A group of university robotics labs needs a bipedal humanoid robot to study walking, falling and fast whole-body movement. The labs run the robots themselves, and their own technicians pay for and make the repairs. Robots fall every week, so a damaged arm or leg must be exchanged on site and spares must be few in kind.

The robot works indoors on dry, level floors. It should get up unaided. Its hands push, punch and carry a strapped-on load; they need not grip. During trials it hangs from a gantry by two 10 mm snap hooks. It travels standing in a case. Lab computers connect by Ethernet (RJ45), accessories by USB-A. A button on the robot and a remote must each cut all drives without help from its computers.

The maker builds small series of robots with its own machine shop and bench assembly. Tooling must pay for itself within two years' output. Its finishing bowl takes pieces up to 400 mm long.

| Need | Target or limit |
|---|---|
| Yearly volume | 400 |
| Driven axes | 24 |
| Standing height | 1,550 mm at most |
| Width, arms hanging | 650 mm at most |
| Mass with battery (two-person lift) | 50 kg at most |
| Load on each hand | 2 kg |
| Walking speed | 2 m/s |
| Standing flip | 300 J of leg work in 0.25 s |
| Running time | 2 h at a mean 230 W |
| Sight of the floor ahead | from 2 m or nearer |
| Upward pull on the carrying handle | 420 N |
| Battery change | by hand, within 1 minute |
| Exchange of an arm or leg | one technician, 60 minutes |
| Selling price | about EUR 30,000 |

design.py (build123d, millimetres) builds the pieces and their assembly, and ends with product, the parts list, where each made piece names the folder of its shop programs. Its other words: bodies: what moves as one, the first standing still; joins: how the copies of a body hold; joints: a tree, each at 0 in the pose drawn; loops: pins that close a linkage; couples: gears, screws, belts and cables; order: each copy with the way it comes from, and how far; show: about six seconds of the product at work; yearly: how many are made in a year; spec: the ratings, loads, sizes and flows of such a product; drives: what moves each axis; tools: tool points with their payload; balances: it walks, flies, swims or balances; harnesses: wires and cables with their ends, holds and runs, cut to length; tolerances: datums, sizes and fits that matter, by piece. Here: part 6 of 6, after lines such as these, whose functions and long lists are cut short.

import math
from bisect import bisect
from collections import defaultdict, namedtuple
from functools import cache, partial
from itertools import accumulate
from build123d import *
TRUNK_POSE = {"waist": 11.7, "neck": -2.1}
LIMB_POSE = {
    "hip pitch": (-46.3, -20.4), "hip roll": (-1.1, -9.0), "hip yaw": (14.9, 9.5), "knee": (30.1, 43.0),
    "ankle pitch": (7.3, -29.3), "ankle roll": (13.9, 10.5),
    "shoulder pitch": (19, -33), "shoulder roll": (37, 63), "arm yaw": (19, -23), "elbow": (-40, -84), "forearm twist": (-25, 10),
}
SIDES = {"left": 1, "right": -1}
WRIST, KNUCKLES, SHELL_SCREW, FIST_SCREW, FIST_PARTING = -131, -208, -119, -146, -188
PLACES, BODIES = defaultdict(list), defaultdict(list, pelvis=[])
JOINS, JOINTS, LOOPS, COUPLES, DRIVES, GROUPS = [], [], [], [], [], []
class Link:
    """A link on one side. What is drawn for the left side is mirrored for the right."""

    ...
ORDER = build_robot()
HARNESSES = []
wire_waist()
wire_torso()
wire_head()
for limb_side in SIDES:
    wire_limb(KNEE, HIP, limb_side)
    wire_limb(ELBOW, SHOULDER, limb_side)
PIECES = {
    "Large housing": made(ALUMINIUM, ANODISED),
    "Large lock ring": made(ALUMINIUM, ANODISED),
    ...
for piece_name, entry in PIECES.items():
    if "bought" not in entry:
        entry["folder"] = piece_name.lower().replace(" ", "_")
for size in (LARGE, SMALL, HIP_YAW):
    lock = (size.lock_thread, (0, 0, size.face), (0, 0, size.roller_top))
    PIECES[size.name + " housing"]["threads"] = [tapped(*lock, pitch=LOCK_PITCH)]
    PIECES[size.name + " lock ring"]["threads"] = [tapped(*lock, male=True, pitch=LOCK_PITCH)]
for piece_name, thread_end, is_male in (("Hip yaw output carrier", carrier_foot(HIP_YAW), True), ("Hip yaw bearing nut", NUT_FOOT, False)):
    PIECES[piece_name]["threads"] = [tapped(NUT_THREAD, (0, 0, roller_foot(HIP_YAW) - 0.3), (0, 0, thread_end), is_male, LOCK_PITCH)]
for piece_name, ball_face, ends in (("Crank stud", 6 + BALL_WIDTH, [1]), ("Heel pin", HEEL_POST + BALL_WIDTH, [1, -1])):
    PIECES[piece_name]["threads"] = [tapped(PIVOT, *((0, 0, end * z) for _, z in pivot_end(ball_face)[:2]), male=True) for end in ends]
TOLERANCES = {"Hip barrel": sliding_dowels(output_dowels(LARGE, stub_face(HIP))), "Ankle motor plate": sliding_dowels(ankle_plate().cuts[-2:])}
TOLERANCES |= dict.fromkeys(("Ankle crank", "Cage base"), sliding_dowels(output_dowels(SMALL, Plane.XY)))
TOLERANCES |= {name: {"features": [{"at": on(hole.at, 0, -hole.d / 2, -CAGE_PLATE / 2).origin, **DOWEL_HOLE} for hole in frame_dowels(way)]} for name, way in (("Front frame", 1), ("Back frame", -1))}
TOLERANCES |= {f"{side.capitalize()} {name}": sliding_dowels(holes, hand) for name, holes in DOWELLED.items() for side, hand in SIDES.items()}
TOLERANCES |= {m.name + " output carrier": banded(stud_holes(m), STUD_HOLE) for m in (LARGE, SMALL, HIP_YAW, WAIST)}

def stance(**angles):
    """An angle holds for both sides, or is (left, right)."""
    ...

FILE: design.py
SHOW = [
    {"move": stance(hip_pitch=(-20, -62), hip_roll=0, hip_yaw=0, knee=(30, 88), ankle_pitch=(-15, -20), ankle_roll=0, waist=-10, neck=10,
                    shoulder_pitch=(-35, 25), shoulder_roll=14, arm_yaw=0, elbow=(-70, -35), forearm_twist=0), "seconds": 0.9},
    {"move": stance(hip_pitch=(-14, -45), knee=(36, 28), ankle_pitch=(-27, 12), waist=-14, neck=14, shoulder_pitch=(-45, 35)), "seconds": 0.6},
    {"move": stance(hip_pitch=(-62, -20), knee=(105, 30), ankle_pitch=(-25, -15), waist=10, neck=-10, shoulder_pitch=(25, -35), elbow=(-35, -70)), "seconds": 0.8},
    {"move": stance(hip_pitch=(-38, -17), hip_roll=7, hip_yaw=10, knee=(38, 38), ankle_pitch=(-5, -26), ankle_roll=-7, waist=-35, neck=30,
                    shoulder_pitch=(-88, -25), shoulder_roll=(25, 14), elbow=(-8, -118), forearm_twist=(-80, 0)), "seconds": 0.8},
    {"move": stance(waist=35, neck=-30, shoulder_pitch=(-25, -88), shoulder_roll=(14, 25), elbow=(-118, -8), forearm_twist=(0, -80)), "seconds": 0.8},
    {"move": stance(waist=0, neck=0, shoulder_pitch=0, shoulder_roll=115, arm_yaw=85, elbow=-55, forearm_twist=0), "seconds": 1.1},
    {"move": stance(**{axis.replace(" ", "_"): angle for axis, angle in (TRUNK_POSE | LIMB_POSE).items()}), "seconds": 1.1},
]

product = {
    "name": "EngineAI PM01 humanoid robot",
    "yearly": 400,
    "pieces": PIECES,
    "bodies": BODIES,
    "joins": JOINS,
    "joints": JOINTS,
    "loops": LOOPS,
    "couples": COUPLES,
    "drives": DRIVES,
    "tools": [{"on": side.capitalize() + " fist-1", "at": Link("forearm", side).point((9, 0, KNUCKLES + 1)), "payload_kg": 2} for side in SIDES],
    "balances": True,
    "tolerances": TOLERANCES,
    "harnesses": HARNESSES,
    "order": ORDER,
    "show": SHOW,
    "spec": {"grams": 43000, "volts": 46.8, "watts": 230, "run_hours": 2, "loads": [{"on": "Handle-1", "newtons": 420, "way": [0, 0, 1]}]},
}
